**Kick-off: six-rotor spraying drone**

Spray contractors need a battery drone for terraces, wet fields and orchards where a tractor can't go. Our dealers will sell and repair it. Plan for 200 a year.

**Work**
- 22-litre class, carrying 21.6 kg of liquid, filled from above out of a canister.
- 23.4 kg ready to fly without liquid, so 45 kg at take-off.
- Loaded hover on 6,100 W at 46 V. Six minutes at full load, with a fifth of the charge left.
- 4.5 l/min in all, with droplet size adjustable in flight.
- Each rotor must be able to give twice its hover lift, for gusts.

**Must fit**
- Two packs in series that dealers already stock: 23 V, 22 Ah, 87 × 187 × 64 mm, 2.45 kg each.
- No more than 2.7 m across the turning rotors.
- A pickup bay 1.25 × 1.15 m and 720 mm high. One person stows it there, without tools and with nothing unplugged in the arms.

**Knocks and weather**
- Landings at twice the loaded weight, on both sides of the gear together.
- Crop brushes against the spray outlets: allow 30 N sideways.
- Pesticide mist, dust, hosing down, 0 to 40 °C. Main electronics to IP55.
- A short in one motor's supply must not stop the other motors.

**Repair**
- Dealers have hand tools only. Motors, pumps and main electronics must be replaceable with them.

**Money and shop**
- Factory cost aim: €5,500 without packs.
- We are a small sheet-metal and machining firm. We can't cure laminates, and all tooling together may cost €80,000. Two people assemble.

Please come back with a layout, the main sizes and an honest list of what falls short.

---

## What the weight asks of six rotors

The brief allows 45 kg. My mass estimate in aluminium is 26.2 kg ready to fly, so I size for 47.8 kg.

- Hover lift: 47.8 × 9.81 / 6 = 78 N a rotor. The twofold reserve makes it about 160 N for the structure.
- Forward flight moves the lift off the shaft by perhaps 40 mm: 78 × 0.04 = 3 N m at the hub.
- Landing: 2 × 47.8 × 9.81 / 4 = 234 N a leg on average. The front pair stands nearer the centre of mass, 78 against 118 mm, and gets 282 N each.

Power settles the propeller. A 780 mm disc needs at least 78^1.5 / √(2 × 1.2 × 0.478) = 643 W for 78 N, and a 700 mm one 11% more. On a regular hexagon the rotors stand as far apart as their radius, so 810 mm leaves 30 mm between discs.

## Choices that shape the aircraft

| Question | Option | Verdict |
|---|---|---|
| Stowing | Arms fold down | The side rotor is 476 mm from its hinge, which stands 455 mm high: it hits the floor |
| | Arms pull off | Leads and hoses would have to part |
| | **Arms fold sideways** | Everything stays connected |
| Tank | All above the frame | About 7.7 litres more over 0.15 m² add 50 mm of height, and the outlet lands among the wiring |
| | Slung below | The filler ends up under the decks |
| | **On top, with a sump through the frame** | Fills from above, drains below |
| Droplets | Pressure nozzles | Size is tied to flow |
| | **Spinning discs** | Speed sets size, pumps set flow |
| Arm tubes | Bought carbon | Saves about 0.25 kg over six tubes of this size |
| | **Aluminium** | Sawn and drilled here; serves the cost aim |

## From the decks to the motor

Two 2 mm decks stand 52 mm apart, with six arm seats between them. On a side arm, 160 N acts 647 mm from the seat's middle: 104 N m. Over 54 mm between the decks' mid-planes that is 1.9 kN in each deck. The root tubes are octagonal, so the arm can't turn in its seat.

At the side fold the moment is 160 × 0.476 = 76 N m. The upright 6 mm pin alone would take it on bushes 20 mm apart, 3.8 kN each. So socket and plug each form half of a cone about 43 mm across, and an M42 × 1.5 collar wedges them together. A spring catch in the collar's teeth stops it from undoing.

The outer tube is 35 × 1 mm. Where it leaves the plug it sees 160 × 416 / 883 mm³ = 75 MPa. The motor mount clamps on its end.

## Turning the blades

Loaded hover takes 24 A a motor. At an estimated 3,040 rpm and 85% efficiency that is 46 × 24 × 0.85 / 318 = 3.0 N m, against 3.9 N m lasting. A 73 A burst at 4,400 rpm needs 6.2 N m, against 6.9 N m peak. It drives directly, without a reducer.

I buy stator and magnet ring as a set and make base, bell and shaft. Lift goes through the shaft and a screw-held washer into the lower of two 6901 bearings, whose static rating is over 1 kN.

The bought blades fold back on 8 mm shoulder screws. At 4,400 rpm a 55 g blade with its mass near 180 mm pulls 0.055 × 0.18 × 461² = 2.1 kN. The screw is held in hub and top plate, so it works in double shear at 21 MPa.

## From tank to droplets

A three-way valve under the sump sprays, shuts or drains. The filter bowl screws off with the valve shut. A flow meter feeds two bought diaphragm pumps, each followed by a bleed valve and a check valve. Hoses run through the side and rear arms to four atomisers. Each spins a 70 mm disc at up to 12,000 rpm. A drip valve and a 1.5 mm orifice sit at each inlet.

The tank stands on four pads, over posts that lead straight to the legs.

## Current, leads and the wet

Six bursts and the small loads make about 450 A. The pack plugs bear 300 A, and 500 A for a minute. Each motor has its own XT90 plug and 100 A fuse, so that a short needn't take the other five with it. The fuses are soldered to the distribution board, inboard of the sockets; a blown one means a new board. A main fuse would stop all six at once, so none is drawn. But a short ahead of the motors' fuses stops them anyway and could start a fire, so each pack needs a fuse in its lead that carries the burst and blows later than a motor's. Its rating has to be worked out, and so has its place, as the lead is only about 120 mm long.

Leads and hose lie in a loose helix on each side of the fold. Folding draws out up to 74 mm; the helix holds 85 mm. Boards and avionics sit in a closed bay in the rear of the frame, with split rubber glands for the leads and a membrane vent.

## What we make, and how

| Pieces | Material | Process, and what it asks |
|---|---|---|
| Decks, hub plates, stalk plates | aluminium 6061-T6 | Laser; flat outlines |
| Panels, brackets, tray, bay lid, entry plates | aluminium 5052-H32 | Laser, and bending where needed |
| Arm seats, root tubes, fold sockets, plugs, leg sockets | aluminium 6061-T6 | Sawn profile, then machined; constant section |
| Motor mounts | aluminium 6061-T6 | Milled from a profile |
| Arm tubes, legs, skids, braces | aluminium 6061-T6 | Sawn and drilled |
| Posts, collars, motor bases, bells | aluminium 6061-T6 | Turned; bells and collars also milled |
| Motor shafts, hinge pins | stainless steel 303 | Turned |
| Pods | ASA | Injection moulded, 1.5° draft |
| Gear tees, brace clamps and ends, lead guards, atomiser stalks and shrouds | PA6-GF30 | Injection moulded; tapered bores |
| Spray discs | acetal | Injection moulded |
| Tank | HDPE, 3 mm | Rotation moulded; slotted brackets take up its spread |
| Bay wall | PA12 | Printed; 200 a year don't repay a mould |
| Lead bushes, gland seals | EPDM | Laser |

Bearings, controllers, pumps, valves, plugs, fuses, avionics and screws are bought.

## Building and repairing it

1. Build the lower deck with seats, posts, landing gear, pumps, tray and electronics bay.
2. Wire each arm on the bench, then draw its leads and hose in while the frame is open.
3. Close panels, upper deck and bay lid.
4. Lower the tank in; fit propellers and packs.

A motor unscrews after its pod lid and controller. Soldered phase leads would call for an iron, so they end in a plug that stands in a slot of the motor plate. Three 4 mm pins on the controller enter it from below, and it lifts out with the motor. Its middle pole is off centre, so the phases can't be swapped. The pumps unscrew from their bracket, but their leads end in the bay. The boards lift out through a hatch, but it lies under the tank, which must come off first. A new arm, pump or distribution board also means lifting the upper deck, to loosen the glands round the leads. I accept both for a closed, stiff frame.

## Against the brief

- **Liquid, 21.6 kg, 22-litre class:** the tank holds an estimated 22.5 litres; fill test to come. The 100 mm filler opens upward: met.
- **23.4 kg ready, 45 kg take-off:** missed, at about 26.2 and 47.8 kg. Held to 45 kg, it lifts only 18.8 kg of liquid. Getting back to 23.4 kg means shedding 2.8 kg, and carbon arm tubes give only 0.25 kg. Will you take 18.8 kg of liquid, or 47.8 kg at take-off?
- **6,100 W hover:** missed. 144 A × 46 V = 6,600 W for the motors alone, because of that mass. At 45 kg they would take 6,600 × (45 / 47.8)^1.5 = 6,030 W, on an estimated current. The electronics' 1.5 A add 69 W, which uses up the limit, and spraying breaks it. So even that weight needs larger discs on longer arms, and the draw in hover must still be measured.
- **Six minutes:** with about 10 A for pumps, atomisers and electronics, 0.8 × 22 / 154 × 60 = 6.9 min; to be tested.
- **4.5 l/min and droplet range:** to be tested.
- **Twice hover lift:** (73 / 24)^(2/3) = 2.1 by calculation at 46 V; to be tested. It takes about 4,300 rpm, and at 40.8 V the motors reach only 110 × 40.8 = 4,490 rpm without load: for low packs, a winding with more speed per volt has to be worked out.
- **Packs:** met; they lie side by side, with 191 mm between the tray's lips for 187 and 188 mm between its posts for 174.
- **2.7 m:** met, 2.40 m.
- **Pickup bay:** height met, 652 mm. The folded plan is about 1.11 × 1.00 m; to be tested.
- **One person, no tools:** to be tested. Each collar takes 12 turns, and each arm must wait for its neighbour to make way. The trial must include the lift into the bay: 26.2 kg, or 21.3 kg with the packs out.
- **Short in one motor's supply:** each motor has its own fuse on the distribution board; to be tested.
- **Hard landing:** a front leg alone would see 282 × 154 / 363 mm³ = 120 MPa at its socket. Braces tie the legs; the thin deck round the sockets is still to be tested.
- **30 N crop knock:** 184 MPa in the atomiser's hanging plate, below the 240 MPa yield but above the 97 MPa or so that 6061-T6 bears under endless knocks. The plate must grow from 3 to 5 mm, which brings 66 MPa; the whole stalk is to be tested.
- **IP55, mist, 0 to 40 °C:** to be tested.
- **Hand-tool repair:** met for motors and pumps, not yet for the main electronics. Motors and their controllers come out with hex keys and a screwdriver, as the phase leads unplug. Pumps and boards are reached with hand tools, with the tank off and, for pumps and the distribution board, the upper deck too. But three small leads end on that board without plugs, and the avionics are glued to their shelf: they need plugs and screws.
- **€5,500 and €80,000:** not costed; parts, moulds and profile dies must be priced before release. Aluminium tubes, sawn profiles, bought motor cores and the printed bay wall serve them.
- **200 a year, two assemblers:** not shown; the hours have to be timed on the first build.

Two further weak spots: the packs are in series, so losing one stops everything, and the rotor discs clear each other by only 30 mm. The flight controller therefore reads each pack's voltage over a lead from the distribution board, and lands when either falls below 20.4 V in hover, 3.4 V a cell. That doesn't catch a sudden loss, which drops the aircraft, too low over the crop for a parachute to open: a distance kept from people has to be settled with you. The gap between the blade tips has to be measured at full lift with worn folds.

The model that follows doesn't have the pack fuses, the thicker hanging plates, the larger discs on longer arms, the winding for low packs or the plugs and screws for the electronics yet. They, the prices and every test still open, the tip gap among them, hold up its release; the weight waits for your answer.

design.py (build123d, millimetres) builds the pieces and their assembly, and ends with product, the parts list, where each made piece names the folder of its shop programs. Part 1 of 4:

FILE: design.py
"""Six-rotor spraying drone, 22-litre class. The nose points to -y, the aircraft's left is +x."""

import functools
import math
from collections import defaultdict
from itertools import accumulate

from build123d import *


# ---- Layout
ROTOR_R = 810  # the rotors stand on a regular hexagon
ARM_Z = 455
SIDE_SEAT_R, CORNER_SEAT_R = 143, 250  # inner ends of the arm seats
FOLD_OUT = 191  # from a seat's inner end to the fold
# name, azimuth, seat, azimuth of the blades, spin (1: anticlockwise from above), has an atomiser, fold at which it meets its neighbour
ARMS = [("front left", -60, CORNER_SEAT_R, 34, -1, False, 128.4), ("left", 0, SIDE_SEAT_R, 88, 1, True, 104.9),
        ("rear left", 60, CORNER_SEAT_R, 163, -1, True, 116.1), ("rear right", 120, CORNER_SEAT_R, 213, 1, True, 128.4),
        ("right", 180, SIDE_SEAT_R, 262, -1, True, 104.9), ("front right", 240, CORNER_SEAT_R, 328, 1, False, 116.1)]
PITCH = {3: 0.5, 4: 0.7, 5: 0.8, 6: 1, 8: 1.25}  # ISO metric coarse
CLEAR = {3: 3.4, 4: 4.5, 5: 5.5}  # ISO 273, medium
COUNTERSINK = 9  # for ISO 10642 M4
CLINCH = {4: (5.4, 7.9, 2)}  # self-clinching nuts: hole, diameter, height
WASHERS = {"Washer M6": (6.4, 12, 1.6), "Large washer M4": (4.3, 12, 1), "Large washer M5": (5.3, 15, 2), "Shaft washer": (5.3, 15, 1.2)}  # ISO 7089, ISO 7093, DIN 7349, DIN 9021

# ---- Frame
DECK_T, DECK_GAP, DECK_RIM = 2, 52, 3
FLOOR_Z, ROOF_Z = ARM_Z - DECK_GAP / 2, ARM_Z + DECK_GAP / 2  # inner faces of the decks
BELLY_Z = FLOOR_Z - DECK_T
PANEL_T, TAB_W, TAB_PLAY = 1, 10, 0.3  # the panels stand in slots of both decks
BAND_R, BAND_Y, BAND_HALF, BAND_TABS = 190, 101, 36.5, (-29, -8, 8, 29)
PANEL_LONG, PANEL_SHORT, PANEL_BEND, PANEL_R = 119, 54, 15, 6
PANEL_AT, PANEL_SKEW, PANEL_TABS, PANEL_SHORT_TAB = (163, -148), 3, (-100, -25), 28
LAMP_D, LAMP_DROP = 10, 14
POST_D, POST_THREAD = 8, 10
RIM_POSTS = [(x * sx, y * sy) for x, y in ((62, 272), (151, 112)) for sx in (1, -1) for sy in (1, -1)]
STRIP_POSTS = [(x, 39) for x in (-60, 0, 60)]  # they keep the upper deck from buckling behind the sump
SEAT_L, SEAT_W, SEAT_SKIN, SEAT_RING, SEAT_RIB, SEAT_THREAD = 40, 56, 1.6, 2.5, 10, 13
SEAT_SCREWS = [(x, y) for x in (8, 32) for y in (-22.5, 22.5)]
ROOT_AF, ROOT_WALL, ROOT_R, ROOT_L = 35, 2.3, 3.5, 179
ROOT_SEAT, ROOT_PLAY, FIT_STOCK = 34, 0.15, 0.8  # seat and socket are broached; the tube's ends are milled to a glue line and a shoulder
LINER_BORE, LINER_L, LINER_FLANGE = 27.4, 8, (33.4, 1.8)  # it rounds the root tube's mouth for the leads
ROOT_HOLE = 4.2  # the tips of the screws in seat and socket stand in it, should a bond fail

# ---- Fold: x along the arm from the fold, the hinge on +y
SOCKET_AF, SOCKET_R, SOCKET_END, FOLD_FACE = 44, 8, -66, -10
SOCKET_SCREWS = (-58, -27)
PIN_X, PIN_Y, PIN_D, PIN_PLAY, PIN_HEAD = -3.5, 29.5, 6, 0.04, (10, 4)
PIN_L, PIN_THREAD, PIN_WASHER = 54, 11, (6.4, 14, 1.5, 1.7)  # its nut draws the lugs onto the bushes' flanges until the arm takes 6 N m to fold
EAR_R, EAR_H, LUG_BACK, LUG_IN = 6.5, 26, -20, 17.5
BUSH_D, BUSH_L, BUSH_FLANGE = 8, 8, (12, 1)
LUG_GAP = EAR_H + 2 * BUSH_FLANGE[1]
CRADLE_END, CONE_FROM, CONE_D, CONE_RUNOUT = 18, 4, (43.8, 42.4), 5  # the cradle is one half of the cone that the collar wedges, the plug the other
HEAD_D, NOSE_D, PLUG_END, PLUG_STOP, PLUG_BORE, PLUG_MOUTH, TUBE_PIN_X, TUBE_PIN = 38, 39, 60, -6, 31, 2, 12, (3, 4)
COLLAR_THREAD, COLLAR_PITCH, THREAD_SPAN = 42, 1.5, (26, 44)
COLLAR_D, COLLAR_BAND, COLLAR_BEAD, COLLAR_END, COLLAR_LIP, COLLAR_RELIEF, COLLAR_TURNS = (52, 48), 22, (44, 5), 70, (37, 6), 5, 12
COLLAR_FROM = 7  # 4 short of the lugs: screwed on further, its cone takes up 0.4 of play and wear
O_RING, O_RING_GROOVE = (35, 2), (38.4, 2.7)  # it keeps grit from the thread, and the undone collar where it is left
TEETH, TOOTH_FLOOR, TOOTH_FLANK, TOOTH_L, TOOTH_R = 10, 23.8, 4.5, 9.5, 1  # a ratchet round the collar's mouth
CATCH_T, CATCH_W, CATCH_R, CATCH_TILT, CATCH_TAB = 0.8, 7, 3.2, 2.5, (7, 45)  # its pawl under the socket; the tab lifts it
CATCH_X, CATCH_SCREWS, CATCH_LIFT = (-50, -27, 11), (-45, -36), 5  # tail, root and tip; degrees that free the teeth
TUBE_D, TUBE_WALL = 35, 1
HOSE_HOLE, LEAD_HOLE = (-128, 14), (-109, 9)  # under the tube: x from the rotor, diameter

# ---- Motor mount and pod: x from the rotor's axis, z from the arm's
CLAMP_X, CLAMP_R, CLAMP_W, EAR_Z, EAR_END, SLIT_W, SLIT_END = (-100, -52), 20.5, 53, (-8, 6), -77, 1.5, -66
CLAMP_SCREWS = [(x, y) for x in (-94, -84) for y in (-23, 23)]
CLAMP_PIN_X = -57  # a screw from below keeps the motor upright on its tube
EAR_NOTCH = (-89, 27, 6)  # x, y, diameter: it parts each ear into two lugs
KEEL_W, GUSSET_GAP, GUSSET_TOP, GUSSET_TOE, GUSSET_R, GUSSET_CORNER = 2 * CLAMP_R, 31, -5, -25, 6, 4.5  # two gussets lead the rotor's loads from the plate into the sleeve
MOUNT_LIP = (30, 1.5)  # the tube stops on it
TUBE_END = CLAMP_X[1] - MOUNT_LIP[1]
PLATE_Z, PLATE_T, PLATE_R, PLATE_W, TONGUE = -21, 6, 43, 98, (-62.5, 56)
SLOT_R, PLATE_SLOTS = 3.5, {"Supply grommet": (-39, 18, 17), "Phase grommet": (34.5, 9, 23)}  # for the supply leads and the phase plug: x, length, width
PHASE_PLUG, PHASE_PINS = (7.2, 21.2, 9), (4, 12, (-7, 1, 7))  # length, width, height over the plate; the controller's pins: diameter, length, y
ESC_X, ESC_SIZE, ESC_SCREWS = 8, (64, 56, 13), ((0, -34), (0, 34))
LEAD_X, LEAD_Y, LEAD_Z = -38.5, 4.6, -10.7  # the supply leads leave the tube low, with the signal lead between them, and turn down at x
LEAD_BUSH, BUSH_SLIT, BUSH_NOTCH = (33.6, 6), 0.3, (5, 14.8)  # the tube's end squeezes it shut on the leads; the notch clears the screw
GUARD_W, GUARD_TOP, GUARD_WALL, GUARD_PLAY = 22.6, -6.4, 1.8, 0.2  # a tunnel between the leads and the magnet ring
ESC_PLUG, ESC_NOSE, PLUG_KEEPER = (21, 15, 10), (7, 13, 8), (1.8, 14, 0.5)  # length, width, height; the rib of the lid behind the plug: thickness, width, gap
ESC_FINS, ESC_FIN, ESC_PITCH = 13, (60, 1.2, 11.5), 4  # they stand in a window of the lid
POD_R, POD_TAIL, POD_TAIL_W, POD_WALL, POD_DRAFT = 57.5, -67, 60, 2.2, 1.5
POD_TOP, POD_SEAM, POD_BOTTOM, POD_SHOULDER, POD_MOUTH, LID_EDGE = -6, -41, -52, 9, 46.5, 5
POD_SCREW_R, POD_BOSS = 50.5, 7.4

# ---- Motor
BASE_D, BASE_TOP, BASE_PILOT, BASE_SCREW_R = 54, -13, (28, 2), 21
STATOR_D, STATOR_BORE, STATOR_Z, STATOR_SEAT, STATOR_TEETH = 80, 32, (0, 20), 36, 36
STATOR_TOOTH_W, COIL_W, MAGNET_W = 3.3, 4.4, 4.5
BEARING, INNER_RING_D, BALL_D = (12, 24, 6), 15.8, 3.2  # 6901-2RS
BEARING_Z, BEARING_STEP, BEARING_FIT = (-13, 15), 21.5, (0.02, 0.01)  # the shaft slides in, f6; the housing is tight, K7
WAVE_SIZE, WAVE_SHEET, WAVE_T = (12.2, 18), 0.2, 0.8  # 1.4 high when free, it preloads the bearings with 25 N the way that the lift pulls
RING_D, RING_BORE, RING_Z, RING_SEAM, MAGNETS, AIR_GAP = 88, 85, (-5, 27), 3, 42, 0.4
BELL_D, BELL_Z, BELL_SPIGOT, BELL_EDGE = 91, (28, 36), (82, 23), 3
BELL_WINDOWS, WINDOW_R, SPOKE_W = 6, (22, 39), 7
SHAFT_SEAT, SHAFT_HEAD, SHAFT_HOLLOW, SHAFT_THREAD, PRESS = 15, (18, 3), (8, 30), 11, 0.04

# ---- Propeller: 780 across
PIVOT_R, PIVOT_D, PIVOT_L, PIVOT_HEAD, PIVOT_THREAD = 30, 8, 16, (13, 5.5), (6, 11)  # ISO 7379, from below: its shoulder lies in both hub and plate
HUB_L, HUB_W, HUB_FLOOR, HUB_BLOCK, HUB_PLATE_L, HUB_PLATE_T = 96, 28, 10, (32, 40), 102, 3
HUB_SCREWS = [(x, y) for x in (-9.5, 9.5) for y in (-13.5, 13.5)]
HUB_FLUTE = (22.5, 13)  # y, diameter: between the screws on each side
ROOT_W, ROOT_T, ROOT_NECK, WASHER_D, WASHER_T, BLADE_SWING = 26, 6.5, 22, 20, 0.5, 93
SPRING_SIZE, SPRING_H = (8.2, 16, 0.6), 0.75  # DIN 2093 B, 1.05 high when free: two, back to back, press the blade between its shims with 370 N
HUB_GAP = ROOT_T + 2 * WASHER_T + 2 * SPRING_H
PIVOT_SINK = HUB_FLOOR + HUB_GAP + HUB_PLATE_T - PIVOT_L
BLADE_LAND, BLADE_STEPS = 0.8, 22  # the edges' thickness; sections of the loft
# x from the pivot, leading edge, trailing edge, pitch, thickness, rise
BLADE_ROWS = [(16, 12, -12, 0, 6, -2.6), (34, 13.5, -13.5, 3, 6, -2.5), (60, 18, -24, 16, 5.6, -2), (90, 22, -32, 21, 5.2, -1.5), (120, 22, -33, 20, 4.7, -0.5),
              (180, 19, -29, 16, 3.8, 2.5), (250, 15, -22, 12, 3, 5.5), (320, 12, -16, 9, 2.3, 9), (348, 10, -13, 8, 1.9, 10), (360, 2, -10, 8, 1.4, 11)]

# ---- Atomiser: z from the arm's axis
STALK_WALL, STALK_SCREW_R, STALK_BOSS = 2.2, 8.8, (6.4, 13)
STALK_PLATE_T, STALK_SPOKE, STALK_SINK = 3, 10, 5.8  # it takes a knock on the stalk past the lid to the pod's screws
STALK_TOP = POD_BOTTOM - STALK_PLATE_T
STALK_ROWS = [(15.6, STALK_TOP), (18.6, -86), (19.2, -172), (22.8, -180), (23, -204)]  # radius, z
FIN_W, FIN_FLARE, FIN_TOP, FIN_FOOT, FIN_MOUTH = 17, 2.4, (-24, -88), (-43, -182), (-13, -70)  # x, z
FEED_D, FEED_Z, FEED_SPIGOT, FEED_SCREW_Z = 46, (-217, -204), (41, -194), -200
SPOUT_D, SPOUT_BORE, SPOUT_Z, PORT_Z, PORT_X = 12.5, 9, -250, -211, -22
SPOUT_MOUTH = (10.5, 11)  # it reaches over the disc's hub into the well
SPIN_MOTOR, SPIN_FACE, SPIN_SCREW_Y, SPIN_SHAFT, SPIN_FLAT = (28, 36), -196, 9.5, (5, -251), 2
SPIN_SOCKET, SPIN_PLUG, SPIN_NOSE = (8, 5), (6.5, 10), (4, 4, 3.5)  # on the motor's top; the plug passes the arm's grommet
SEAL, SEAL_SEAT, ORIFICE = (11, 4), 10.91, 1.5
SHROUD_WALL, SHROUD_ROWS = 2.5, [(22, FEED_Z[0]), (22.5, -230), (37.5, -241), (38, -246)]
DISC_D, DISC_WELL, DISC_Z, DISC_T, DISC_HUB, DISC_RIBS = 70, 24, (-254, -251), 2, (8, -243), 30

# ---- Tank
TANK_WALL, PAD_T = 3, 6
TANK_Z = ROOF_Z + DECK_T + PAD_T
# y, half width, lift of the underside, height of the shoulder, height of the crown
TANK_ROWS = [(-291, 20, 15, 531, 532), (-290, 40, 9, 539, 542), (-285, 68, 3, 552, 558), (-273, 101, 0, 565, 576), (-253, 127, 0, 578, 593),
             (-225, 144, 0, 588, 605), (-195, 153, 0, 590, 618), (-170, 157, 0, 589, 624), (-148, 160, 0, 585, 609), (-125, 159, 0, 581, 586),
             (-85, 152, 0, 580, 582), (-42, 150, 0, 581, 583), (-14, 149, 0, 584, 597), (16, 149, 0, 586, 615), (70, 148, 0, 584, 611),
             (120, 149, 0, 583, 608), (160, 148, 0, 588, 609), (195, 140, 0, 596, 611), (225, 121, 0, 601, 611), (243, 95, 3, 598, 607),
             (252, 60, 10, 588, 596), (254, 30, 20, 574, 578)]
TANK_FOOT, TANK_EDGE = 14, 32
# the ridge that the handle is left of: y, half width, top
HANDLE_ROWS = [(-212, 26, 594), (-194, 36, 612), (-172, 35, 631), (-142, 27, 639), (-100, 22, 641), (-55, 21, 638), (-20, 25, 633), (8, 32, 626), (32, 34, 613), (50, 26, 596)]
HANDLE_FLANK = [(7, 25), (19, 38), (40, 54), (56, 76)]  # out from its side, down from its top
# the hand hole flares to both sides: x, half length, floor, roof
HOLLOW_AT, HOLLOW_ROWS = (-82, 601), [(0, 58, 586, 615), (10, 58.6, 585.8, 616.5), (18, 60.5, 585.6, 622), (27, 64, 585.3, 636), (42, 69, 585, 653), (70, 76, 584.3, 667), (130, 84, 583, 675)]
RIDGE_BLEND, HOLLOW_BLEND = 8, 6  # where the ridge runs into the roof, and round the hand hole
ON_ROOF, ON_RIDGE = (100, -85, 580), (0, 8, 626)  # a point on each
SUMP_X, SUMP_Z, SUMP_R, SUMP_EDGE, SUMP_PLAY, SUMP_FLARE = 108, 330, 28, 20, 3, 2.8
SUMP_PLAN = [(-SUMP_X, 30), (-SUMP_X, -165), (-72, -220), (72, -220), (SUMP_X, -165), (SUMP_X, 30)]
WELL_Y, WELL_Z, WELL_R = -100, 319, (24, 80)
LEVEL_AT, PORT_D = (62, -14), 20
PIPE_D, PIPE_PITCH, PIPE_L, PIPE_BORE, PIPE_BOSS = 16.66, 1.337, 8, 10, 21  # ISO 228 G3/8, at the outlet, the valve and the filter
OUTLET_FLANGE = (36, 5)  # spin-welded into the well, flush with its floor
VALVE_D, VALVE_BOTTOM, VALVE_PLUG, VALVE_LEVER, VALVE_PORT, DRAIN = 28, -12, (18, 16), (30, 8, 6), 24, (42, 14, 22)  # the drain: how far aft, diameter, drop
VALVE_SHUT, VALVE_DRAIN = 90, 180  # the lever points along the open port: forward to spray, aft to drain
FILTER_Y, FILTER_D, FILTER_OUT, BOWL_D, BOWL_PITCH, BOWL_Z, BOWL_THREAD = -155, 38, 34, 32, 1.5, (-60, -9), 8
NECK_AT, NECK_TILT, NECK_D, NECK_PITCH, NECK_H, NECK_THREAD, FILLER_D = (0, 134, 611), 7, 114, 3, 29, 12, 100
NECK_SEAT, NECK_SKIRT, NECK_COLLAR, NECK_SPIGOT, NECK_RELIEF = 7.5, (63, 80, 36), 120, 105, 4.6  # the neck is spin-welded to a flat on the tank
CAP_D, CAP_H, CAP_TOP, CAP_FLUTES, FLUTE, GASKET_T, VENT_D = 122, 21, 3, 36, (6, 0.8), 3, 8
CAP_RELIEF, GASKET_SQUEEZE = (NECK_D + 0.6, 5), 0.9
INSERT_D, INSERT_L, INSERT_Z, INSERT_Y = 9, 10, 412, (-135, -10)  # moulded in
ANGLE_T, ANGLE_W, ANGLE_LEG, ANGLE_HOLE = 2, 20, 25, 16
ANGLE_SLOT, ANGLE_EYE = 8.5, 9  # under large washers they let the moulded tank be 2 mm off every way
PAD_SIZE, PAD_CORNER, PAD_HOLE = (22, 120), 4, 9  # one over each leg

SKID_X, SKID_Y, SLEEVE_D, SLEEVE_L, SLEEVE_GRIP = 295, (-240, 244), 36, (138, 102), 0.4
SKID_Z = SLEEVE_D / 2
LEG_D, LEG_WALL, LEG_LEAN, LEG_Y, LEG_FOOT = 18, 2, 22.5, (-78, 118), 10
LEG_L = (BELLY_Z - SKID_Z) / math.cos(math.radians(LEG_LEAN))
LEG_TOP_X = SKID_X - LEG_L * math.sin(math.radians(LEG_LEAN))
LEG_POSTS = [(side * LEG_TOP_X, y) for side in (1, -1) for y in LEG_Y]  # they lead the tank's weight straight into the legs
DECK_POSTS = RIM_POSTS + STRIP_POSTS + LEG_POSTS
ACCESSORY_AT, BRACE_AT = 132, 183  # along the leg; the lower tees stand empty, ready for the rails of a spreader
TEE_L, TEE_WALL, BRANCH_WALL, TEE_PLAY, TEE_DRAFT, TEE_BOLT, TEE_GRIP = 44, 2.9, 2.6, 0.15, 0.55, 13, 25
# the branch: tube, reach, bolt, where its tube ends
SKID_TEE, ACCESSORY_TEE, BRACE_END = (LEG_D, 44, 33, LEG_FOOT), (12, 32, 23, 10), (16, 34, 25, 12)
BRANCH_FROM, EYE_OUT, EYE_D, EYE_T = 2, 22, 15, 4.2
BRACE_X = SKID_X - BRACE_AT * math.sin(math.radians(LEG_LEAN))
LEG_SOCKET_L, LEG_SOCKET_W, LEG_SOCKET_LOBE, LEG_SCREW_Y, LEG_SCREW_OUT, LEG_THREAD, LEG_BOLT, LEG_SEAT = 40, 48, 16, 17.5, 2.5, 10, 26, 18.1
END_CAP_D, END_CAP_T, END_CAP_L, END_CAP_GRIP = 34, 6, 20, 1.2

# ---- Under the nose
HANGER_T, HANGER_Y, HANGER_FLANGE, HANGER_NECK, HANGER_W, HANGER_Z = 3, -275, 30, 88, 180, (290, 352)
HANGER_BOLTS = ((-28, -257), (28, -257))
HANGER_WAYS = ((0, 396), (0, 356))  # x, z of the holes for the camera's and the radar's leads
PUMP_X, PUMP_HEAD, PUMP_Z, PUMP_MOTOR, PUMP_PORTS = 64, (50, 48), (291, 352), (44, 398), (303, 343)
PUMP_OUTLET, BLEED_OUT, BLEED_PORT, STEM = PUMP_HEAD[0] / 2 + 16, 19, 14, (8, 12)
PUMP_Y = HANGER_Y + HANGER_T + PUMP_HEAD[1] / 2
PUMP_SCREWS = [(x, z) for x in (-10, 10) for z in (309, 331)]
METER_SIZE, METER_Z, METER_SCREWS = (36, 36, 30), 303, ((-10, 297), (10, 297))
SUCTION_D, SUCTION_PORT, SUCTION_GRIP = 10, (16, 7), 13  # push-in ports of meter and pumps, in one line
RADAR_SIZE, RADAR_Z, RADAR_SCREWS = (90, 62, 62), 335, ((-27, 343), (27, 343))
RADAR_SEAMS, RADAR_WINDOW = (324, 332), (26, 15, 1, 350)  # z; a window on each cheek: length, height, depth, z
PUMP_SEAMS, PUMP_BOLTS, SEAM = (298, 320, 346), (38, 36), (0.8, 0.5)  # z of the head's joints, pitch of its screws; a joint's width and depth
LAMP_BARS, LENS = ((28, 4.5), (10, 3)), (-8, 6.5)  # size and heights; height and radius, from the middle of the camera's window
CAMERA_W, CAMERA_Z, CAMERA_Y = (72, 44), (374, 423), (-283, -368)
CHEEK_T, CHEEK_Y, CHEEK_Z, CHEEK_R, CHEEK_THREAD = 6, -294, (378, 416), 9, 7

# ---- Under the tail and in the rear bay
TRAY_T, TRAY_W, TRAY_Y, TRAY_Z, TRAY_SIDE, TRAY_LIP = 1.5, 216, (36, 230), 322, 36, 16
TRAY_POSTS = [(x, y) for x in (-98, 98) for y in (52, 208)]
PACK_SIZE, PACK_X, STRAP_Y, STRAP = (87, 187, 64), 44, (85, 180), (20, 1.2)
MAT_T, TRAY_WINDOW = 2, (62, 68, 10)
BAY_SIZE, BAY_Y, BAY_R, BAY_WALL, BAY_FLANGE = (176, 218), 154, 8, 2, 5  # a closed box: this wall, bonded to the lower deck, a gasket on each side of the upper deck, and a lid
BAY_BOND = 1.5  # the flange stands so far off the deck, on a bead of sealant that lets the nylon wall grow and shrink
HATCH_W, HATCH_Y, HATCH_R, LID_LAP = 156, (62, 257), 6, 10  # shelf and board lift out through it
LID_T, FOAM_T, FOAM_SQUEEZE, LID_BOSS, LID_INSERT = 1.5, 2, 0.6, (8, 7.5), (4, 4)
BAY_FRONT, BAY_H = BAY_Y - BAY_SIZE[1] / 2, DECK_GAP - FOAM_T + FOAM_SQUEEZE
LID_SCREWS = [(side * (HATCH_W + LID_LAP) / 2, y) for side in (1, -1) for y in (85, 147, 218)] + [(x, y) for x in (-55, 0, 55) for y in (HATCH_Y[0] - LID_LAP / 2, HATCH_Y[1] + LID_LAP / 2)]
BAY_VENT_X, BAY_VENT_THREAD, BAY_VENT_HEAD, BAY_VENT_NUT = 30, (32, 1.5, 8), (38, 10), (36, 4)  # M32 x 1.5: the barometer follows the air outside within 0.1 s
POWER_D, PHASE_D, PUMP_LEAD_D, PACK_LEAD_D, SIGNAL_D, SPIN_LEAD_D = 4.5, 4.5, 4, 9, 2.5, 3  # 12 AWG, 12 AWG, two cores, 4 AWG, four cores, three cores
SIGNAL_Y, SIGNAL_PITCH, SIGNAL_Z, SIGNALS, SPIN_LEADS = 162, 5, 470, 10, {"side": 6, "rear": 8}  # the row of small leads, and the atomisers' places in it
MAINS_AT, MAINS_SIZE, MAINS_PINS, MAINS_HOLE, MAINS_SEAL = (27, 242), (42, 20, 16), 10, 8.3, (1.5, 0.25)  # the seal's thickness and squeeze
MAINS_WAY = [size + 2 * (MAINS_SEAL[0] - MAINS_SEAL[1]) for size in MAINS_SIZE[:2]]
MAINS_PLUG = (42, 24, 20, 14)  # length, width, height, reach into the socket
MAINS_WALL, MAINS_KEY, MAINS_PLAY = 2, 4, 0.1  # the key cuts off both corners at the minus pole
LATCH_W, LATCH_T, LATCH_ROOM, LATCH_Z, LATCH_PAD, BARB = 8, 1.5, 3, (-12, 12), (7.5, 6), (0.7, 2, 3)  # free end and root; the barb's height, z of its square face, its ramp
PDB_AT, PDB_SIZE, PDB_HOLES = (0, 160), (108, 192, 3.2), [(side * x, y) for x, y in ((18, -90), (49, -4), (8, 64)) for side in (1, -1)]
ARM_ROWS, PDB_PLUGS = ("front", "side", "rear"), {"front": -70, "side": -46, "rear": -22, "pump": -89}  # along each side edge
PLUG_KINDS = {row: "Arm" if row in ARM_ROWS else "Pump" for row in PDB_PLUGS}  # XT90PW and XT30PW
PLUG_PINS = {"Arm": (27, 10.9, 3.8), "Pump": (33, 5, 1.9)}  # x, pitch, hole
PLUG_SIZES = {"Arm": (27, 15, 12, 21, 10.4), "Pump": (17, 9, 7, 10.4, 5.4)}  # length of the socket, of the plug's grip and of its nose; width, height
PLUG_BACK, PLUG_WALL, PLUG_KEY, PLUG_GRIP = 2.5, 0.8, 1.5, 0.04  # a socket begins so far inboard of its pins
PDB_FEEDS = {"module": (-5, -89), "atomisers": (5, -89), "voltages": (0, -14)}
FUSE_X, FUSE_SIZE = 12.5, (20, 11, 8)  # one inboard of each motor's socket
PMU_AT, PMU_SIZE, PMU_HOLES = (-38, 227), (70, 40, 1.6), [(x, y) for x in (-30.5, 30.5) for y in (-15.5, 15.5)]
PMU_PORTS = {"46 V": (-30.5, -6), "12 V": (30, 6.5), "5 V": (30, -5.5)}
STANDOFF_L, STANDOFF_D, BOARD_CORNER = 8, 4.2, 3
BOARD_Z = BELLY_Z + STANDOFF_L
POWER_Z = BOARD_Z + PDB_SIZE[2] + PLUG_SIZES["Arm"][4] / 2
# Split glands in both side walls. The plugs pass through a window; two rubber halves close round the leads in a pocket, and a plate clamps them.
GLANDS = {"Power seal": (64.5, 149.5, POWER_Z, 12), "Signal seal": (158, 211, SIGNAL_Z, 7)}  # the window: from y, to y, z, height
GLAND_R, GLAND_RIM, GLAND_T, GLAND_DEPTH, GLAND_PAD, GLAND_OVER, LEAD_GRIP = 2, 2.5, 6, 5.4, 8.5, 0.25, 0.3  # the rubber is larger than its pocket, its holes smaller than the leads
ENTRY_T, ENTRY_FIELDS = 3, ((54, 160, 431, 461), (147, 217, 455, 477))  # the plate: from y, to y, from z, to z
ENTRY_SCREWS, ENTRY_HOLE, ENTRY_PILOT = [(58, POWER_Z), (96, 456.5), (130, 456.5), (156, POWER_Z), (151.5, SIGNAL_Z), (196, 459.5)], 3.2, (2.4, 7.5)
SHELF_W, SHELF_Y, SHELF_T, SHELF_LEG = 153, (150, 256), 1.5, 16  # the avionics stand on it, over the board's rear half
SHELF_Z, SHELF_SCREWS = BELLY_Z + SHELF_LEG, [(x, y) for x in (-62, 62) for y in (154, 252)]
# x, y, length, width, height
MODULES = {"Flight controller": (0, 182, 62, 46, 17), "Bus hub": (-55, 180, 40, 42, 14), "Radio": (54, 182, 42, 46, 17), "Atomiser driver": (40, 228, 56, 34, 14)}
TEE_AT, HOSE_TEE_Z = (138, 72), 458
DECK_WAYS = [(-PUMP_X, PUMP_Y), (PUMP_X, PUMP_Y), (0, -236), (142, -42)]  # grommets for the leads that leave the frame
GROMMET_D = 14
MAST_R, MAST_L, MAST_W, MAST_TOP, MAST_EAR, MAST_SLIT = 333, 24, 16, 28, -31, 2
WHIP_AT, WHIP_L, WHIP_DROP = 392, 62, 36

UP, DOWN = (Align.CENTER, Align.CENTER, Align.MIN), (Align.CENTER, Align.CENTER, Align.MAX)
X, Y, Z = Vector(1, 0, 0), Vector(0, 1, 0), Vector(0, 0, 1)
CUT, FLIP = Mode.SUBTRACT, Rot(180, 0, 0)


def polar(r, degrees):
    return r * math.cos(math.radians(degrees)), r * math.sin(math.radians(degrees))


def facing(at, normal):
    """A place whose z axis is the normal."""
    return Plane(at, z_dir=normal).location


def level(spots, z, flip=False):
    return [Pos(x, y, z) * (FLIP if flip else Location()) for x, y in spots]


def turned(*profile, axis=Axis.Z, mode=Mode.ADD):
    """Revolves (radius, place along the axis) points."""
    with BuildSketch(Plane.XZ if axis == Axis.Z else Plane.XY) as outline:
        Polygon(*(profile if axis == Axis.Z else [(x, r) for r, x in profile]), align=None)
    revolve(outline.sketch, axis, mode=mode)


def drilled(spots, d, depth):
    with Locations(*spots):
        Cylinder(d / 2, depth, align=DOWN, mode=CUT)


def tapped(spots, d, depth):
    """Blind threads, over a tap drill that goes three pitches deeper."""
    drilled(spots, d, depth)
    drilled(spots, d - PITCH[d], depth + 3 * PITCH[d])


def octagon(across, corner):
    with BuildSketch() as shape:
        RegularPolygon(across / 2, 8, major_radius=False, rotation=22.5)
        fillet(shape.vertices(), corner)
    return shape.sketch


def keyed(length, width, key):
    """Section of a plug that goes in one way only: the corners at its minus end, toward -x, are cut off."""
    with BuildSketch() as section:
        Rectangle(length, width)
        chamfer(section.vertices().group_by(Axis.X)[0], key)
    return section.sketch


def even(rows, count):
    """Rows at even steps, on curves that pass through the given ones and never overshoot them."""
    steps = [math.hypot(b[0] - a[0], max(abs(v - u) for u, v in zip(a[1:], b[1:]))) for a, b in zip(rows, rows[1:])]
    rates = [[(v - u) / h for u, v in zip(a, b)] for a, b, h in zip(rows, rows[1:], steps)]
    slopes = [rates[0], *([2 * p * q / (p + q) if p * q > 0 else 0 for p, q in zip(a, b)] for a, b in zip(rates, rates[1:])), rates[-1]]
    out = []
    for i in range(count):
        s, k = i * sum(steps) / (count - 1), 0
        while k < len(steps) - 1 and s > steps[k]:
            s, k = s - steps[k], k + 1
        t, h = s / steps[k], steps[k]
        out.append([(1 + 2 * t) * (1 - t) ** 2 * a + t * (1 - t) ** 2 * h * p + t * t * (3 - 2 * t) * b + t * t * (t - 1) * h * q
                    for a, b, p, q in zip(rows[k], rows[k + 1], slopes[k], slopes[k + 1])])
    return out


def folded(t, radius, base, leg, angle=90):
    """Section of a sheet that lies from x = -base to 0, then bends up and runs on for leg."""
    a = math.radians(angle)
    on = lambda r, turn, run=0: (r * math.sin(turn) + run * math.cos(turn), t + radius - r * math.cos(turn) + run * math.sin(turn))
    with BuildSketch(Plane.XZ) as section:
        with BuildLine():
            Polyline(on(radius, 0), (-base, t), (-base, 0), on(radius + t, 0))
            for r in (radius, radius + t):
                ThreePointArc(on(r, 0), on(r, a / 2), on(r, a))
            Polyline(on(radius, a), on(radius, a, leg), on(radius + t, a, leg), on(radius + t, a))
        make_face()
    return section.sketch


# ======== Frame
SEATS = [Rot(0, 0, arm[1]) * Pos(arm[2], 0) for arm in ARMS]
QUARTERS = [Rot(0, 0, 0), Rot(180, 0, 0), Rot(0, 180, 0), Rot(0, 0, 180)]
PANEL = Plane((*PANEL_AT, 0), x_dir=polar(1, PANEL_SKEW - 90), z_dir=polar(1, PANEL_SKEW + 180)).location
PANEL_WING = Pos(0, 0, PANEL_R + PANEL_T) * Rot(0, -PANEL_BEND, 0) * Pos(0, 0, -PANEL_R - PANEL_T)  # the short leg's flat
PANEL_TAB_SPOTS = [*(Pos(x, 0, PANEL_T / 2) for x in PANEL_TABS), PANEL_WING * Pos(PANEL_SHORT_TAB, 0, PANEL_T / 2)]


def deck_outline():
    """What both decks share: outline, the sump's window, slots for the panels, holes for seats and posts."""
    corner = [(PANEL * spot).position for spot in (PANEL_WING * Pos(PANEL_SHORT + 6, 0, -DECK_RIM), Pos(0, 0, -DECK_RIM), Pos(-PANEL_LONG - 6, 0, -DECK_RIM))]
    nose = polar(BAND_R + DECK_RIM, BAND_HALF + 2 - 90)
    with BuildSketch() as deck:
        with BuildLine():
            side = [(nose[0], nose[1] - BAND_Y), *((p.X, p.Y) for p in corner), (corner[-1].X, 0)]
            Polyline(*side, *((-x, y) for x, y in reversed(side)))
            ThreePointArc(side[0], (0, -BAND_Y - BAND_R - DECK_RIM), (-side[0][0], side[0][1]))
        make_face()
        mirror(about=Plane.XZ)
        with Locations(*[seat * Pos(SEAT_L / 2, 0) for seat in SEATS]):
            RectangleRounded(SEAT_L + 2, SEAT_W + 2, 3)
        with BuildSketch(mode=CUT) as window:
            Polygon(*SUMP_PLAN, align=None)
            fillet(window.vertices(), SUMP_R)
            offset(amount=SUMP_PLAY)
        with Locations(*[Rot(0, 0, turn) * Pos(0, BAND_Y) * Rot(0, 0, a) * Pos(0, BAND_R - PANEL_T / 2) for turn in (0, 180) for a in BAND_TABS]):
            Rectangle(TAB_W + TAB_PLAY, PANEL_T + TAB_PLAY + 0.1, mode=CUT)
        for tab in (Plane(quarter * PANEL * spot) for quarter in QUARTERS for spot in PANEL_TAB_SPOTS):
            with Locations((tab.origin.X, tab.origin.Y)):
                Rectangle(TAB_W + TAB_PLAY, PANEL_T + TAB_PLAY + 0.1, math.degrees(math.atan2(tab.x_dir.Y, tab.x_dir.X)), mode=CUT)
        with Locations(*DECK_POSTS, *[seat * Pos(*at) for seat in SEATS for at in (*SEAT_SCREWS, (SEAT_L / 2, 0))]):
            Circle(CLEAR[4] / 2, mode=CUT)
    return deck.sketch


def hatch():
    with BuildSketch() as opening:
        with Locations((0, sum(HATCH_Y) / 2)):
            RectangleRounded(HATCH_W, HATCH_Y[1] - HATCH_Y[0], HATCH_R)
    return opening.sketch


def make_upper_deck():
    with BuildPart() as deck:
        with BuildSketch():
            add(deck_outline())
            add(hatch(), mode=CUT)
            with Locations(*LID_SCREWS):
                Circle(CLEAR[3] / 2, mode=CUT)
        extrude(amount=DECK_T)
    return deck.part


ANGLE_BOLTS = [(s * (SUMP_X + ANGLE_HOLE), y) for s in (1, -1) for y in INSERT_Y]
LEG_SCREWS = [(s * (LEG_TOP_X + LEG_SCREW_OUT), y + dy) for s in (1, -1) for y in LEG_Y for dy in (-LEG_SCREW_Y, LEG_SCREW_Y)]
MAINS = [(side * MAINS_AT[0], MAINS_AT[1]) for side in (1, -1)]
STANDOFFS, PMU_STANDOFFS = ([(at[0] + x, at[1] + y) for x, y in holes] for at, holes in ((PDB_AT, PDB_HOLES), (PMU_AT, PMU_HOLES)))


def make_lower_deck():
    with BuildPart() as deck:
        with BuildSketch():
            add(deck_outline())
            for spots, d in (([*TRAY_POSTS, *HANGER_BOLTS], CLEAR[4]), (ANGLE_BOLTS, CLINCH[4][0]), (LEG_SCREWS, CLEAR[5]), (STANDOFFS + SHELF_SCREWS, STANDOFF_D),
                             (DECK_WAYS, GROMMET_D), ([TEE_AT, (-TEE_AT[0], TEE_AT[1])], 12.4)):
                with Locations(*spots):
                    Circle(d / 2, mode=CUT)
            with Locations(*MAINS):
                RectangleRounded(*MAINS_WAY, SLOT_R, mode=CUT)
        extrude(amount=DECK_T)
    return deck.part


def plus_pin(row, side):
    """Where a socket of the distribution board has its plus pole: forward on the left, aft on the right. Board and harness are both laid to it."""
    x, pitch, _ = PLUG_PINS[PLUG_KINDS[row]]
    return side * x, PDB_PLUGS[row] - side * pitch / 2


def plug_leads(row):
    """y of the leads that leave a plug of the distribution board, the forward one first."""
    return [PDB_AT[1] + y for y in ([plus_pin(row, side)[1] for side in (1, -1)] if row in ARM_ROWS else [PDB_PLUGS[row]])]


def plug_end(row):
    """x at which they leave it."""
    return PLUG_PINS[PLUG_KINDS[row]][0] - PLUG_BACK + sum(PLUG_SIZES[PLUG_KINDS[row]][:2])


def lid_outline():
    rear = HATCH_Y[1] + LID_LAP
    with BuildSketch() as outline:
        with Locations((0, (BAY_FRONT + rear) / 2)):
            RectangleRounded(BAY_SIZE[0], rear - BAY_FRONT, BAY_R)
    return outline.sketch


def entry_outline():
    """x runs aft and y up from the lower deck, as in all sketches of the glands."""
    with BuildSketch() as outline:
        for front, rear, low, high in ENTRY_FIELDS:
            with Locations(((front + rear) / 2, (low + high) / 2 - FLOOR_Z)):
                Rectangle(rear - front, high - low)
        fillet(outline.vertices(), 3)
    return outline.sketch


def gland_windows(rim=0.0):
    with BuildSketch() as windows:
        for front, rear, z, high in GLANDS.values():
            with Locations(((front + rear) / 2, z - FLOOR_Z)):
                RectangleRounded(rear - front + 2 * rim, high + 2 * rim, GLAND_R + rim)
    return windows.sketch


def make_bay_wall():
    """It stands on z = 0, where it lies in the frame."""
    with BuildPart() as wall:
        for inset, low, high, mode in ((0, 0, BAY_H, Mode.ADD), (BAY_FLANGE, 0, BAY_H, CUT), (BAY_WALL, 0, BAY_BOND, CUT), (BAY_WALL, BAY_BOND + BAY_WALL, BAY_H, CUT)):
            with BuildSketch(Plane.XY.offset(low)):
                with Locations((0, BAY_Y)):
                    RectangleRounded(BAY_SIZE[0] - 2 * inset, BAY_SIZE[1] - 2 * inset, BAY_R - inset)
            extrude(amount=high - low, mode=mode)
        extrude(Pos(0, 0, BAY_H) * (lid_outline() - hatch()), -BAY_WALL)
        with Locations(*level(LID_SCREWS, BAY_H)):
            Cylinder(LID_BOSS[0] / 2, LID_BOSS[1], align=DOWN)
        for side in (1, -1):
            face = Plane.YZ.offset(side * BAY_SIZE[0] / 2)
            for sketch, depth, mode in ((entry_outline(), GLAND_PAD, Mode.ADD), (gland_windows(GLAND_RIM), GLAND_DEPTH, CUT), (gland_windows(), GLAND_PAD, CUT)):
                extrude(face * sketch, depth, dir=X * -side, mode=mode)
            drilled([facing((face.origin.X, y, z - FLOOR_Z), X * side) for y, z in ENTRY_SCREWS], *ENTRY_PILOT)
        drilled(level(LID_SCREWS, BAY_H), LID_INSERT[0], LID_INSERT[1] + 1.5)
        drilled([facing((BAY_VENT_X, BAY_FRONT, BAY_H / 2), -Y)], BAY_VENT_THREAD[0] + 0.4, BAY_WALL)
    return wall.part


def make_entry_plate():
    with BuildPart() as plate:
        with BuildSketch():
            add(entry_outline())
            add(gland_windows(), mode=CUT)
            with Locations(*[(y, z - FLOOR_Z) for y, z in ENTRY_SCREWS]):
                Circle(ENTRY_HOLE / 2, mode=CUT)
        extrude(amount=ENTRY_T)
    return plate.part


def gland_half(name, leads):
    """x runs aft; it meets its twin on y = 0. leads: the place and diameter of each."""
    (front, rear, _, high), rim = GLANDS[name], GLAND_RIM + GLAND_OVER
    with BuildPart() as half:
        with BuildSketch():
            with Locations(((front + rear) / 2, 0)):
                RectangleRounded(rear - front + 2 * rim, high + 2 * rim, GLAND_R + rim)
            split(bisect_by=Plane.XZ, keep=Keep.BOTTOM)
            for at, d in leads:
                with Locations((at, 0)):
                    Circle((d - LEAD_GRIP) / 2, mode=CUT)
        extrude(amount=GLAND_T)
    return half.part


def make_power_seal():
    return gland_half("Power seal", [(y, POWER_D if row in ARM_ROWS else PUMP_LEAD_D) for row in PDB_PLUGS for y in plug_leads(row)])


def make_signal_seal():
    return gland_half("Signal seal", [(SIGNAL_Y + SIGNAL_PITCH * k, SPIN_LEAD_D if k in SPIN_LEADS.values() else SIGNAL_D) for k in range(SIGNALS)])


def make_bay_lid():
    with BuildPart() as lid:
        extrude(lid_outline(), LID_T)
        drilled(level(LID_SCREWS, LID_T), CLEAR[3], LID_T)
    return lid.part


def make_bay_gasket():
    with BuildPart() as gasket:
        extrude(lid_outline() - hatch(), FOAM_T)
        drilled(level(LID_SCREWS, FOAM_T), CLEAR[3], FOAM_T)
    return gasket.part


def make_avionics_shelf():
    with BuildPart() as shelf:
        with BuildSketch():
            with Locations((0, sum(SHELF_Y) / 2)):
                RectangleRounded(SHELF_W, SHELF_Y[1] - SHELF_Y[0], 4)
            for spots, d in ((SHELF_SCREWS, CLEAR[3]), (PMU_STANDOFFS, STANDOFF_D)):
                with Locations(*spots):
                    Circle(d / 2, mode=CUT)
        extrude(amount=SHELF_T)
    return shelf.part


def make_end_band():
    """Rolled about z; its middle lies on +x."""
    with BuildPart() as band:
        for middle, half, high in ((0, BAND_HALF, DECK_GAP), *((a, math.degrees(TAB_W / 2 / BAND_R), DECK_GAP + 2 * DECK_T) for a in BAND_TABS)):
            with BuildSketch(Plane.XZ.rotated((0, 0, middle - half))):
                with Locations((BAND_R - PANEL_T / 2, 0)):
                    Rectangle(PANEL_T, high)
            revolve(axis=Axis.Z, revolution_arc=2 * half)
        drilled([facing((BAND_R + 1, 0, -LAMP_DROP), (1, 0, 0))], LAMP_D, 4)
    return band.part


def make_side_panel():
    with BuildPart() as panel:
        extrude(folded(PANEL_T, PANEL_R, PANEL_LONG, PANEL_SHORT, PANEL_BEND), DECK_GAP / 2, both=True)
        with Locations(*PANEL_TAB_SPOTS):
            Box(TAB_W, DECK_GAP + 2 * DECK_T, PANEL_T)
    return panel.part


def post(length):
    with BuildPart() as rod:
        Cylinder(POST_D / 2, length, align=UP)
        chamfer(rod.edges().filter_by(GeomType.CIRCLE), 0.4)
        tapped([Pos(0, 0, length), Rot(180, 0, 0)], 4, POST_THREAD)
    return rod.part


def make_deck_post():
    return post(DECK_GAP)


def make_tray_post():
    return post(BELLY_Z - TRAY_Z - TRAY_T)


def seat_section(bore=ROOT_SEAT):
    with BuildSketch() as section:
        RectangleRounded(SEAT_W, DECK_GAP, 1)
        with BuildSketch(mode=CUT) as voids:
            Rectangle(SEAT_W - 2 * SEAT_SKIN, 30)
            with GridLocations(SEAT_RIB + 12, 47, 2, 2):
                Rectangle(12, 12)
            add(octagon(ROOT_SEAT + 2 * SEAT_RING, 4), mode=CUT)
        add(octagon(bore, ROOT_R), mode=CUT)
    return section.sketch


def make_arm_seat():
    """A length of extrusion along x."""
    with BuildPart() as seat:
        extrude(Plane.YZ * seat_section(), SEAT_L)
        chamfer(min(seat.faces().sort_by(Axis.X)[-1].inner_wires(), key=lambda wire: abs(wire.center(CenterOf.BOUNDING_BOX).Y)).edges(), 0.3)
        for side in (1, -1):
            drilled([facing((x, y, side * DECK_GAP / 2), (0, 0, side)) for x, y in SEAT_SCREWS], 4, SEAT_THREAD)
        drilled([Pos(SEAT_L / 2, 0, DECK_GAP / 2)], 4, DECK_GAP)
    return seat.part


def root_section(across=ROOT_AF):
    with BuildSketch() as section:
        add(octagon(across, ROOT_R + 0.5))
        add(octagon(ROOT_AF - 2 * ROOT_WALL, ROOT_R - 1.5), mode=CUT)
    return section.sketch


def make_root_tube():
    with BuildPart() as tube:
        extrude(Plane.YZ * root_section(ROOT_SEAT - ROOT_PLAY), ROOT_L)
        chamfer([edge for end in tube.faces().filter_by(Axis.X) for edge in end.outer_wire().edges()], 0.5)
        extrude(Plane.YZ.offset(SEAT_L) * root_section(), FOLD_OUT + SOCKET_END - SEAT_L)
        drilled([Pos(SEAT_L / 2, 0, ROOT_AF / 2), *[facing((FOLD_OUT + x, ROOT_AF / 2, 0), (0, 1, 0)) for x in SOCKET_SCREWS]], ROOT_HOLE, ROOT_AF)
    return tube.part


def mast_section():
    with BuildSketch() as section:
        add(octagon(ROOT_AF + 6, 6))
        with Locations((0, (MAST_TOP + MAST_EAR) / 2)):
            RectangleRounded(MAST_W, MAST_TOP - MAST_EAR, 2)
        fillet([v for v in section.vertices() if abs(abs(v.X) - MAST_W / 2) < 0.01 and abs(v.Y) < ROOT_AF / 2 + 3], 5.5)
        add(octagon(ROOT_AF, ROOT_R), mode=CUT)
    return section.sketch


def make_antenna_clamp():
    with BuildPart() as clamp:
        extrude(Plane.YZ * mast_section(), MAST_L / 2, both=True)
        Box(MAST_L, MAST_SLIT, -MAST_EAR, align=DOWN, mode=CUT)
        drilled([Pos(0, 0, MAST_TOP)], 8, 12)
        drilled([facing((0, MAST_W / 2, MAST_EAR + 5), Y)], 4, MAST_W)
        drilled([facing((0, MAST_W / 2, MAST_EAR + 5), Y)], CLEAR[4], MAST_W / 2)
    return clamp.part


# ======== Folding joint and arm
def socket_section():
    """The extrusion that the socket is cut from: an octagonal sleeve with two horns for the hinge."""
    gap = LUG_GAP - FIT_STOCK
    with BuildSketch() as section:
        add(octagon(SOCKET_AF, SOCKET_R))
        with Locations(*[(0, side * (SOCKET_AF + gap) / 4) for side in (1, -1)]):
            Rectangle(PIN_Y + EAR_R, (SOCKET_AF - gap) / 2, align=(Align.MIN, Align.CENTER))
        add(octagon(ROOT_SEAT - FIT_STOCK, ROOT_R), mode=CUT)
    return section.sketch


def lug_plan():
    with BuildSketch() as plan:
        Polygon((LUG_BACK, 0), (FOLD_FACE, 0), (FOLD_FACE, LUG_IN), (PIN_X + EAR_R, LUG_IN), (PIN_X + EAR_R, PIN_Y + EAR_R), (FOLD_FACE, PIN_Y + EAR_R), (LUG_BACK, 24), align=None)
        fillet(plan.vertices().group_by(Axis.Y)[-1], EAR_R)
    return plan.sketch


def make_fold_socket():
    with BuildPart() as socket:
        extrude(Plane.YZ.offset(LUG_BACK) * socket_section(), PIN_X + EAR_R - LUG_BACK)
        extrude(lug_plan(), SOCKET_AF, both=True, mode=Mode.INTERSECT)
        with Locations((FOLD_FACE, 0, 0)):
            Box(SOCKET_AF, 2 * SOCKET_AF, LUG_GAP, align=(Align.MIN, Align.CENTER, Align.CENTER), mode=CUT)
        extrude(Plane.YZ.offset(SOCKET_END) * octagon(SOCKET_AF, SOCKET_R), FOLD_FACE - SOCKET_END)
        chamfer(socket.faces().sort_by(Axis.X)[0].edges(), 1.5)
        with BuildPart():  # the cradle, half a ring
            bore = NOSE_D / 2 + 0.05
            turned((bore, FOLD_FACE), (CONE_D[0] / 2, FOLD_FACE), (CONE_D[0] / 2, CONE_FROM), (CONE_D[1] / 2, CRADLE_END), (bore, CRADLE_END), axis=Axis.X)
            split(bisect_by=Plane.XZ.offset(0.5))
        extrude(Plane.YZ.offset(SOCKET_END) * octagon(ROOT_SEAT, ROOT_R), FOLD_FACE - SOCKET_END, mode=CUT)
        chamfer(socket.faces().sort_by(Axis.X)[0].inner_wires()[0].edges(), 0.3)
        drilled([Pos(PIN_X, PIN_Y, SOCKET_AF / 2)], PIN_D, SOCKET_AF)
        drilled([facing((x, SOCKET_AF / 2, 0), (0, 1, 0)) for x in SOCKET_SCREWS], 4, SOCKET_AF)
        drilled([Pos(x, 0, -SOCKET_AF / 2) * FLIP for x in CATCH_SCREWS], 3, SOCKET_AF / 2)
    return socket.part


def plug_head(d=HEAD_D):
    with BuildSketch() as head:
        Circle(d / 2)
        Rectangle(PIN_Y + EAR_R, EAR_H, align=(Align.MIN, Align.CENTER))
        fillet([v for v in head.vertices() if 0 < v.X < d / 2], 5.5)
    return head.sketch


def cradle_room():
    """What is milled off the plug's cone on the side away from the hinge."""
    with BuildSketch() as room:
        SlotArc(CenterArc((0, 0), NOSE_D / 2 + CONE_RUNOUT, 90, 180, mode=Mode.PRIVATE), 2 * CONE_RUNOUT)
    return room.sketch

def make_fold_plug():
    nose, thread, bore, back, lip = NOSE_D / 2, COLLAR_THREAD / 2, TUBE_D / 2 + 0.05, PIN_X + EAR_R, PLUG_BORE / 2
    with BuildPart() as plug:
        extrude(Plane.YZ.offset(FOLD_FACE) * plug_head(), 2 * EAR_R)
        fillet(plug.edges().filter_by(Axis.Z).group_by(Axis.Y)[-1], EAR_R - 0.1)
        turned((0, back), (CONE_D[0] / 2, back), (CONE_D[0] / 2, CONE_FROM), (CONE_D[1] / 2, CRADLE_END), (nose, CRADLE_END + 1.5), (nose, THREAD_SPAN[0] - 4), (thread, THREAD_SPAN[0]),
               (thread, THREAD_SPAN[1] - 1.5), (nose, THREAD_SPAN[1]), (nose, PLUG_END - 0.5), (nose - 0.5, PLUG_END), (0, PLUG_END), axis=Axis.X)
        extrude(Plane.YZ.offset(back) * cradle_room(), CRADLE_END + 2 - back, mode=CUT)
        turned((0, FOLD_FACE), (lip, FOLD_FACE), (lip, PLUG_STOP), (bore, PLUG_STOP), (bore, PLUG_END - 0.5), (bore + 0.5, PLUG_END), (0, PLUG_END), axis=Axis.X, mode=CUT)
        fillet(plug.faces().filter_by(Axis.X).sort_by(Axis.X)[0].inner_wires()[0].edges(), PLUG_MOUTH)
        drilled([Pos(PIN_X, PIN_Y, EAR_H / 2)], BUSH_D, EAR_H)
        drilled([facing((TUBE_PIN_X, CONE_D[0] / 2, 0), Y)], TUBE_PIN[0], CONE_D[0] / 2)
    return plug.part


O_RING_X = COLLAR_END - COLLAR_LIP[1] / 2


def tooth_gaps():
    """Each has a flat floor, up which the catch rides as the collar is done up, and a square flank that stops it from coming undone."""
    with BuildSketch() as gaps:
        with PolarLocations(TOOTH_FLOOR, TEETH, -90), Locations((0, -TOOTH_FLANK)):
            RectangleRounded(4, 16, TOOTH_R, align=Align.MIN)
    return gaps.sketch


def make_lock_collar():
    thread, core, lip, bead = COLLAR_THREAD / 2, (COLLAR_THREAD - COLLAR_PITCH) / 2, COLLAR_END - COLLAR_LIP[1], COLLAR_BEAD[0] / 2
    relief, mouth = THREAD_SPAN[1] + COLLAR_RELIEF, CONE_D[1] + (CONE_D[0] - CONE_D[1]) * (CRADLE_END - COLLAR_FROM) / (CRADLE_END - CONE_FROM)
    (band, tail), step = (d / 2 for d in COLLAR_D), COLLAR_END - COLLAR_BEAD[1]
    with BuildPart() as collar:
        turned((mouth / 2, COLLAR_FROM), (band - 0.3, COLLAR_FROM), (band, COLLAR_FROM + 0.3), (band, COLLAR_BAND), (tail, step - 1), (tail - 1, step), (bead, step), (bead, COLLAR_END - 1),
               (bead - 1, COLLAR_END), (COLLAR_LIP[0] / 2, COLLAR_END), (COLLAR_LIP[0] / 2, lip), (core, lip), (core, relief), (CONE_D[1] / 2, relief), (CONE_D[1] / 2, THREAD_SPAN[1]),
               (thread, THREAD_SPAN[1]), (thread, THREAD_SPAN[0]), (CONE_D[1] / 2, THREAD_SPAN[0]), (CONE_D[1] / 2, CRADLE_END), axis=Axis.X)
        with Locations(facing((O_RING_X, 0, 0), X)):
            Cylinder(O_RING_GROOVE[0] / 2, O_RING_GROOVE[1], mode=CUT)
        extrude(Plane.YZ.offset(COLLAR_FROM) * tooth_gaps(), TOOTH_L, mode=CUT)
    return collar.part


CATCH_L = CATCH_X[2] - CATCH_X[1]
CATCH_ROOT = Pos(0, 0, CATCH_R + CATCH_T) * Rot(0, CATCH_TILT, 0) * Pos(0, 0, -CATCH_R - CATCH_T)  # the flat that lies on the socket


def make_collar_catch():
    """The leaf lies on z = 0 from its root along x. It is drawn as it is bent: the collar lifts its tip 0.3 further."""
    with BuildPart() as catch:
        extrude(Pos(CATCH_L, 0) * folded(CATCH_T, CATCH_R, CATCH_L, *CATCH_TAB), CATCH_W / 2, both=True)
        extrude(Rot(0, 0, 180) * folded(CATCH_T, CATCH_R, 1, CATCH_X[1] - CATCH_X[0], CATCH_TILT), CATCH_W / 2, both=True)
        drilled([CATCH_ROOT * Pos(x - CATCH_X[1], 0, CATCH_T) for x in CATCH_SCREWS], CLEAR[3], CATCH_T)
    return catch.part


def make_hinge_pin():
    """Its origin is under its head."""
    r, corner = (PIN_D - PIN_PLAY) / 2, 0.58 * PIN_HEAD[0]
    with BuildPart() as pin:
        with BuildSketch():
            RegularPolygon(PIN_HEAD[0] / 2, 6, major_radius=False)
        extrude(amount=PIN_HEAD[1])
        turned((0, PIN_HEAD[1]), (corner - 1, PIN_HEAD[1]), (corner, PIN_HEAD[1] - 0.6), (corner, 0), (0, 0), mode=Mode.INTERSECT)
        turned((0, 0), (r, 0), (r, 0.6 - PIN_L), (r - 0.6, -PIN_L), (0, -PIN_L))
    return pin.part


def arm_tube_length(seat):
    return ROTOR_R + TUBE_END - seat - FOLD_OUT - PLUG_STOP


def arm_tube_holes(seat):
    """Place on the surface, normal and diameter: the plug's pin, the clamp's screw, the ways for hose and lead, which only drain the front arms."""
    rotor, r = arm_tube_length(seat) - TUBE_END, TUBE_D / 2
    return [((TUBE_PIN_X - PLUG_STOP, r, 0), (0, 1, 0), TUBE_PIN[0] + 0.1), *(((rotor + x, 0, -r), (0, 0, -1), d) for x, d in ((CLAMP_PIN_X, 4.1), HOSE_HOLE, LEAD_HOLE))]


def arm_tube(seat):
    with BuildPart() as tube:
        with BuildSketch(Plane.YZ):
            Circle(TUBE_D / 2)
            Circle(TUBE_D / 2 - TUBE_WALL, mode=CUT)
        extrude(amount=arm_tube_length(seat))
        for at, normal, d in arm_tube_holes(seat):
            drilled([facing(at, normal)], d, 6)
    return tube.part


def make_side_arm_tube():
    return arm_tube(SIDE_SEAT_R)


def make_corner_arm_tube():
    return arm_tube(CORNER_SEAT_R)


# ======== Motor mount and pod
POD_SCREWS = [polar(POD_SCREW_R, a) for a in (0, 120, 240)]
BASE_SCREWS = [polar(BASE_SCREW_R, a) for a in (45, 135, 225, 315)]
STALK_SCREWS = [polar(STALK_SCREW_R, a) for a in (0, 120, 240)]
ESC_FACE = Plane((ESC_X - ESC_SIZE[0] / 2, 0, PLATE_Z - PLATE_T - ESC_SIZE[2] / 2), x_dir=Y, z_dir=-X)  # the mouth of the controller's socket; plus is toward +y


def mount_section():
    """The extrusion that the mount is cut from: a sleeve with two ears, on a keel and a flange."""
    with BuildSketch() as section:
        Circle(CLAMP_R)
        with Locations((0, sum(EAR_Z) / 2)):
            RectangleRounded(CLAMP_W, EAR_Z[1] - EAR_Z[0], 1.5)
        with Locations((0, PLATE_Z - PLATE_T)):
            Rectangle(PLATE_W, PLATE_T, align=(Align.CENTER, Align.MIN))
            Rectangle(KEEL_W, EAR_Z[0] + 1 - PLATE_Z + PLATE_T, align=(Align.CENTER, Align.MIN))
        Circle(MOUNT_LIP[0] / 2, mode=CUT)
    return section.sketch


def mount_plate():
    with BuildSketch() as plate:
        Circle(PLATE_R)
        with Locations((TONGUE[0] / 2, 0)):
            RectangleRounded(-TONGUE[0], TONGUE[1], 3)
        with PolarLocations(POD_SCREW_R - 8, 3):
            SlotCenterToCenter(16, POD_BOSS)
        fillet([v for v in plate.vertices() if abs(math.hypot(v.X, v.Y) - PLATE_R) < 0.01], 4.5)
        for x, length, width in PLATE_SLOTS.values():
            with Locations((x, 0)):
                RectangleRounded(length, width, SLOT_R, mode=CUT)
        Circle(BASE_PILOT[0] / 2 + 0.1, mode=CUT)
    return plate.sketch


def ear_cuts():
    """Outboard of the clamp screws the ears are cut back to the sleeve."""
    with BuildSketch() as cuts:
        with Locations((EAR_END + 20, CLAMP_R + 10), (EAR_END + 20, -CLAMP_R - 10)):
            RectangleRounded(40, 19.9, 5.5)
    return cuts.sketch


def gusset_gap():
    with BuildSketch() as gap:
        with Locations((CLAMP_X[1], 0)):
            RectangleRounded(-CLAMP_X[1], GUSSET_GAP, GUSSET_CORNER, align=(Align.MIN, Align.CENTER))
    return gap.sketch
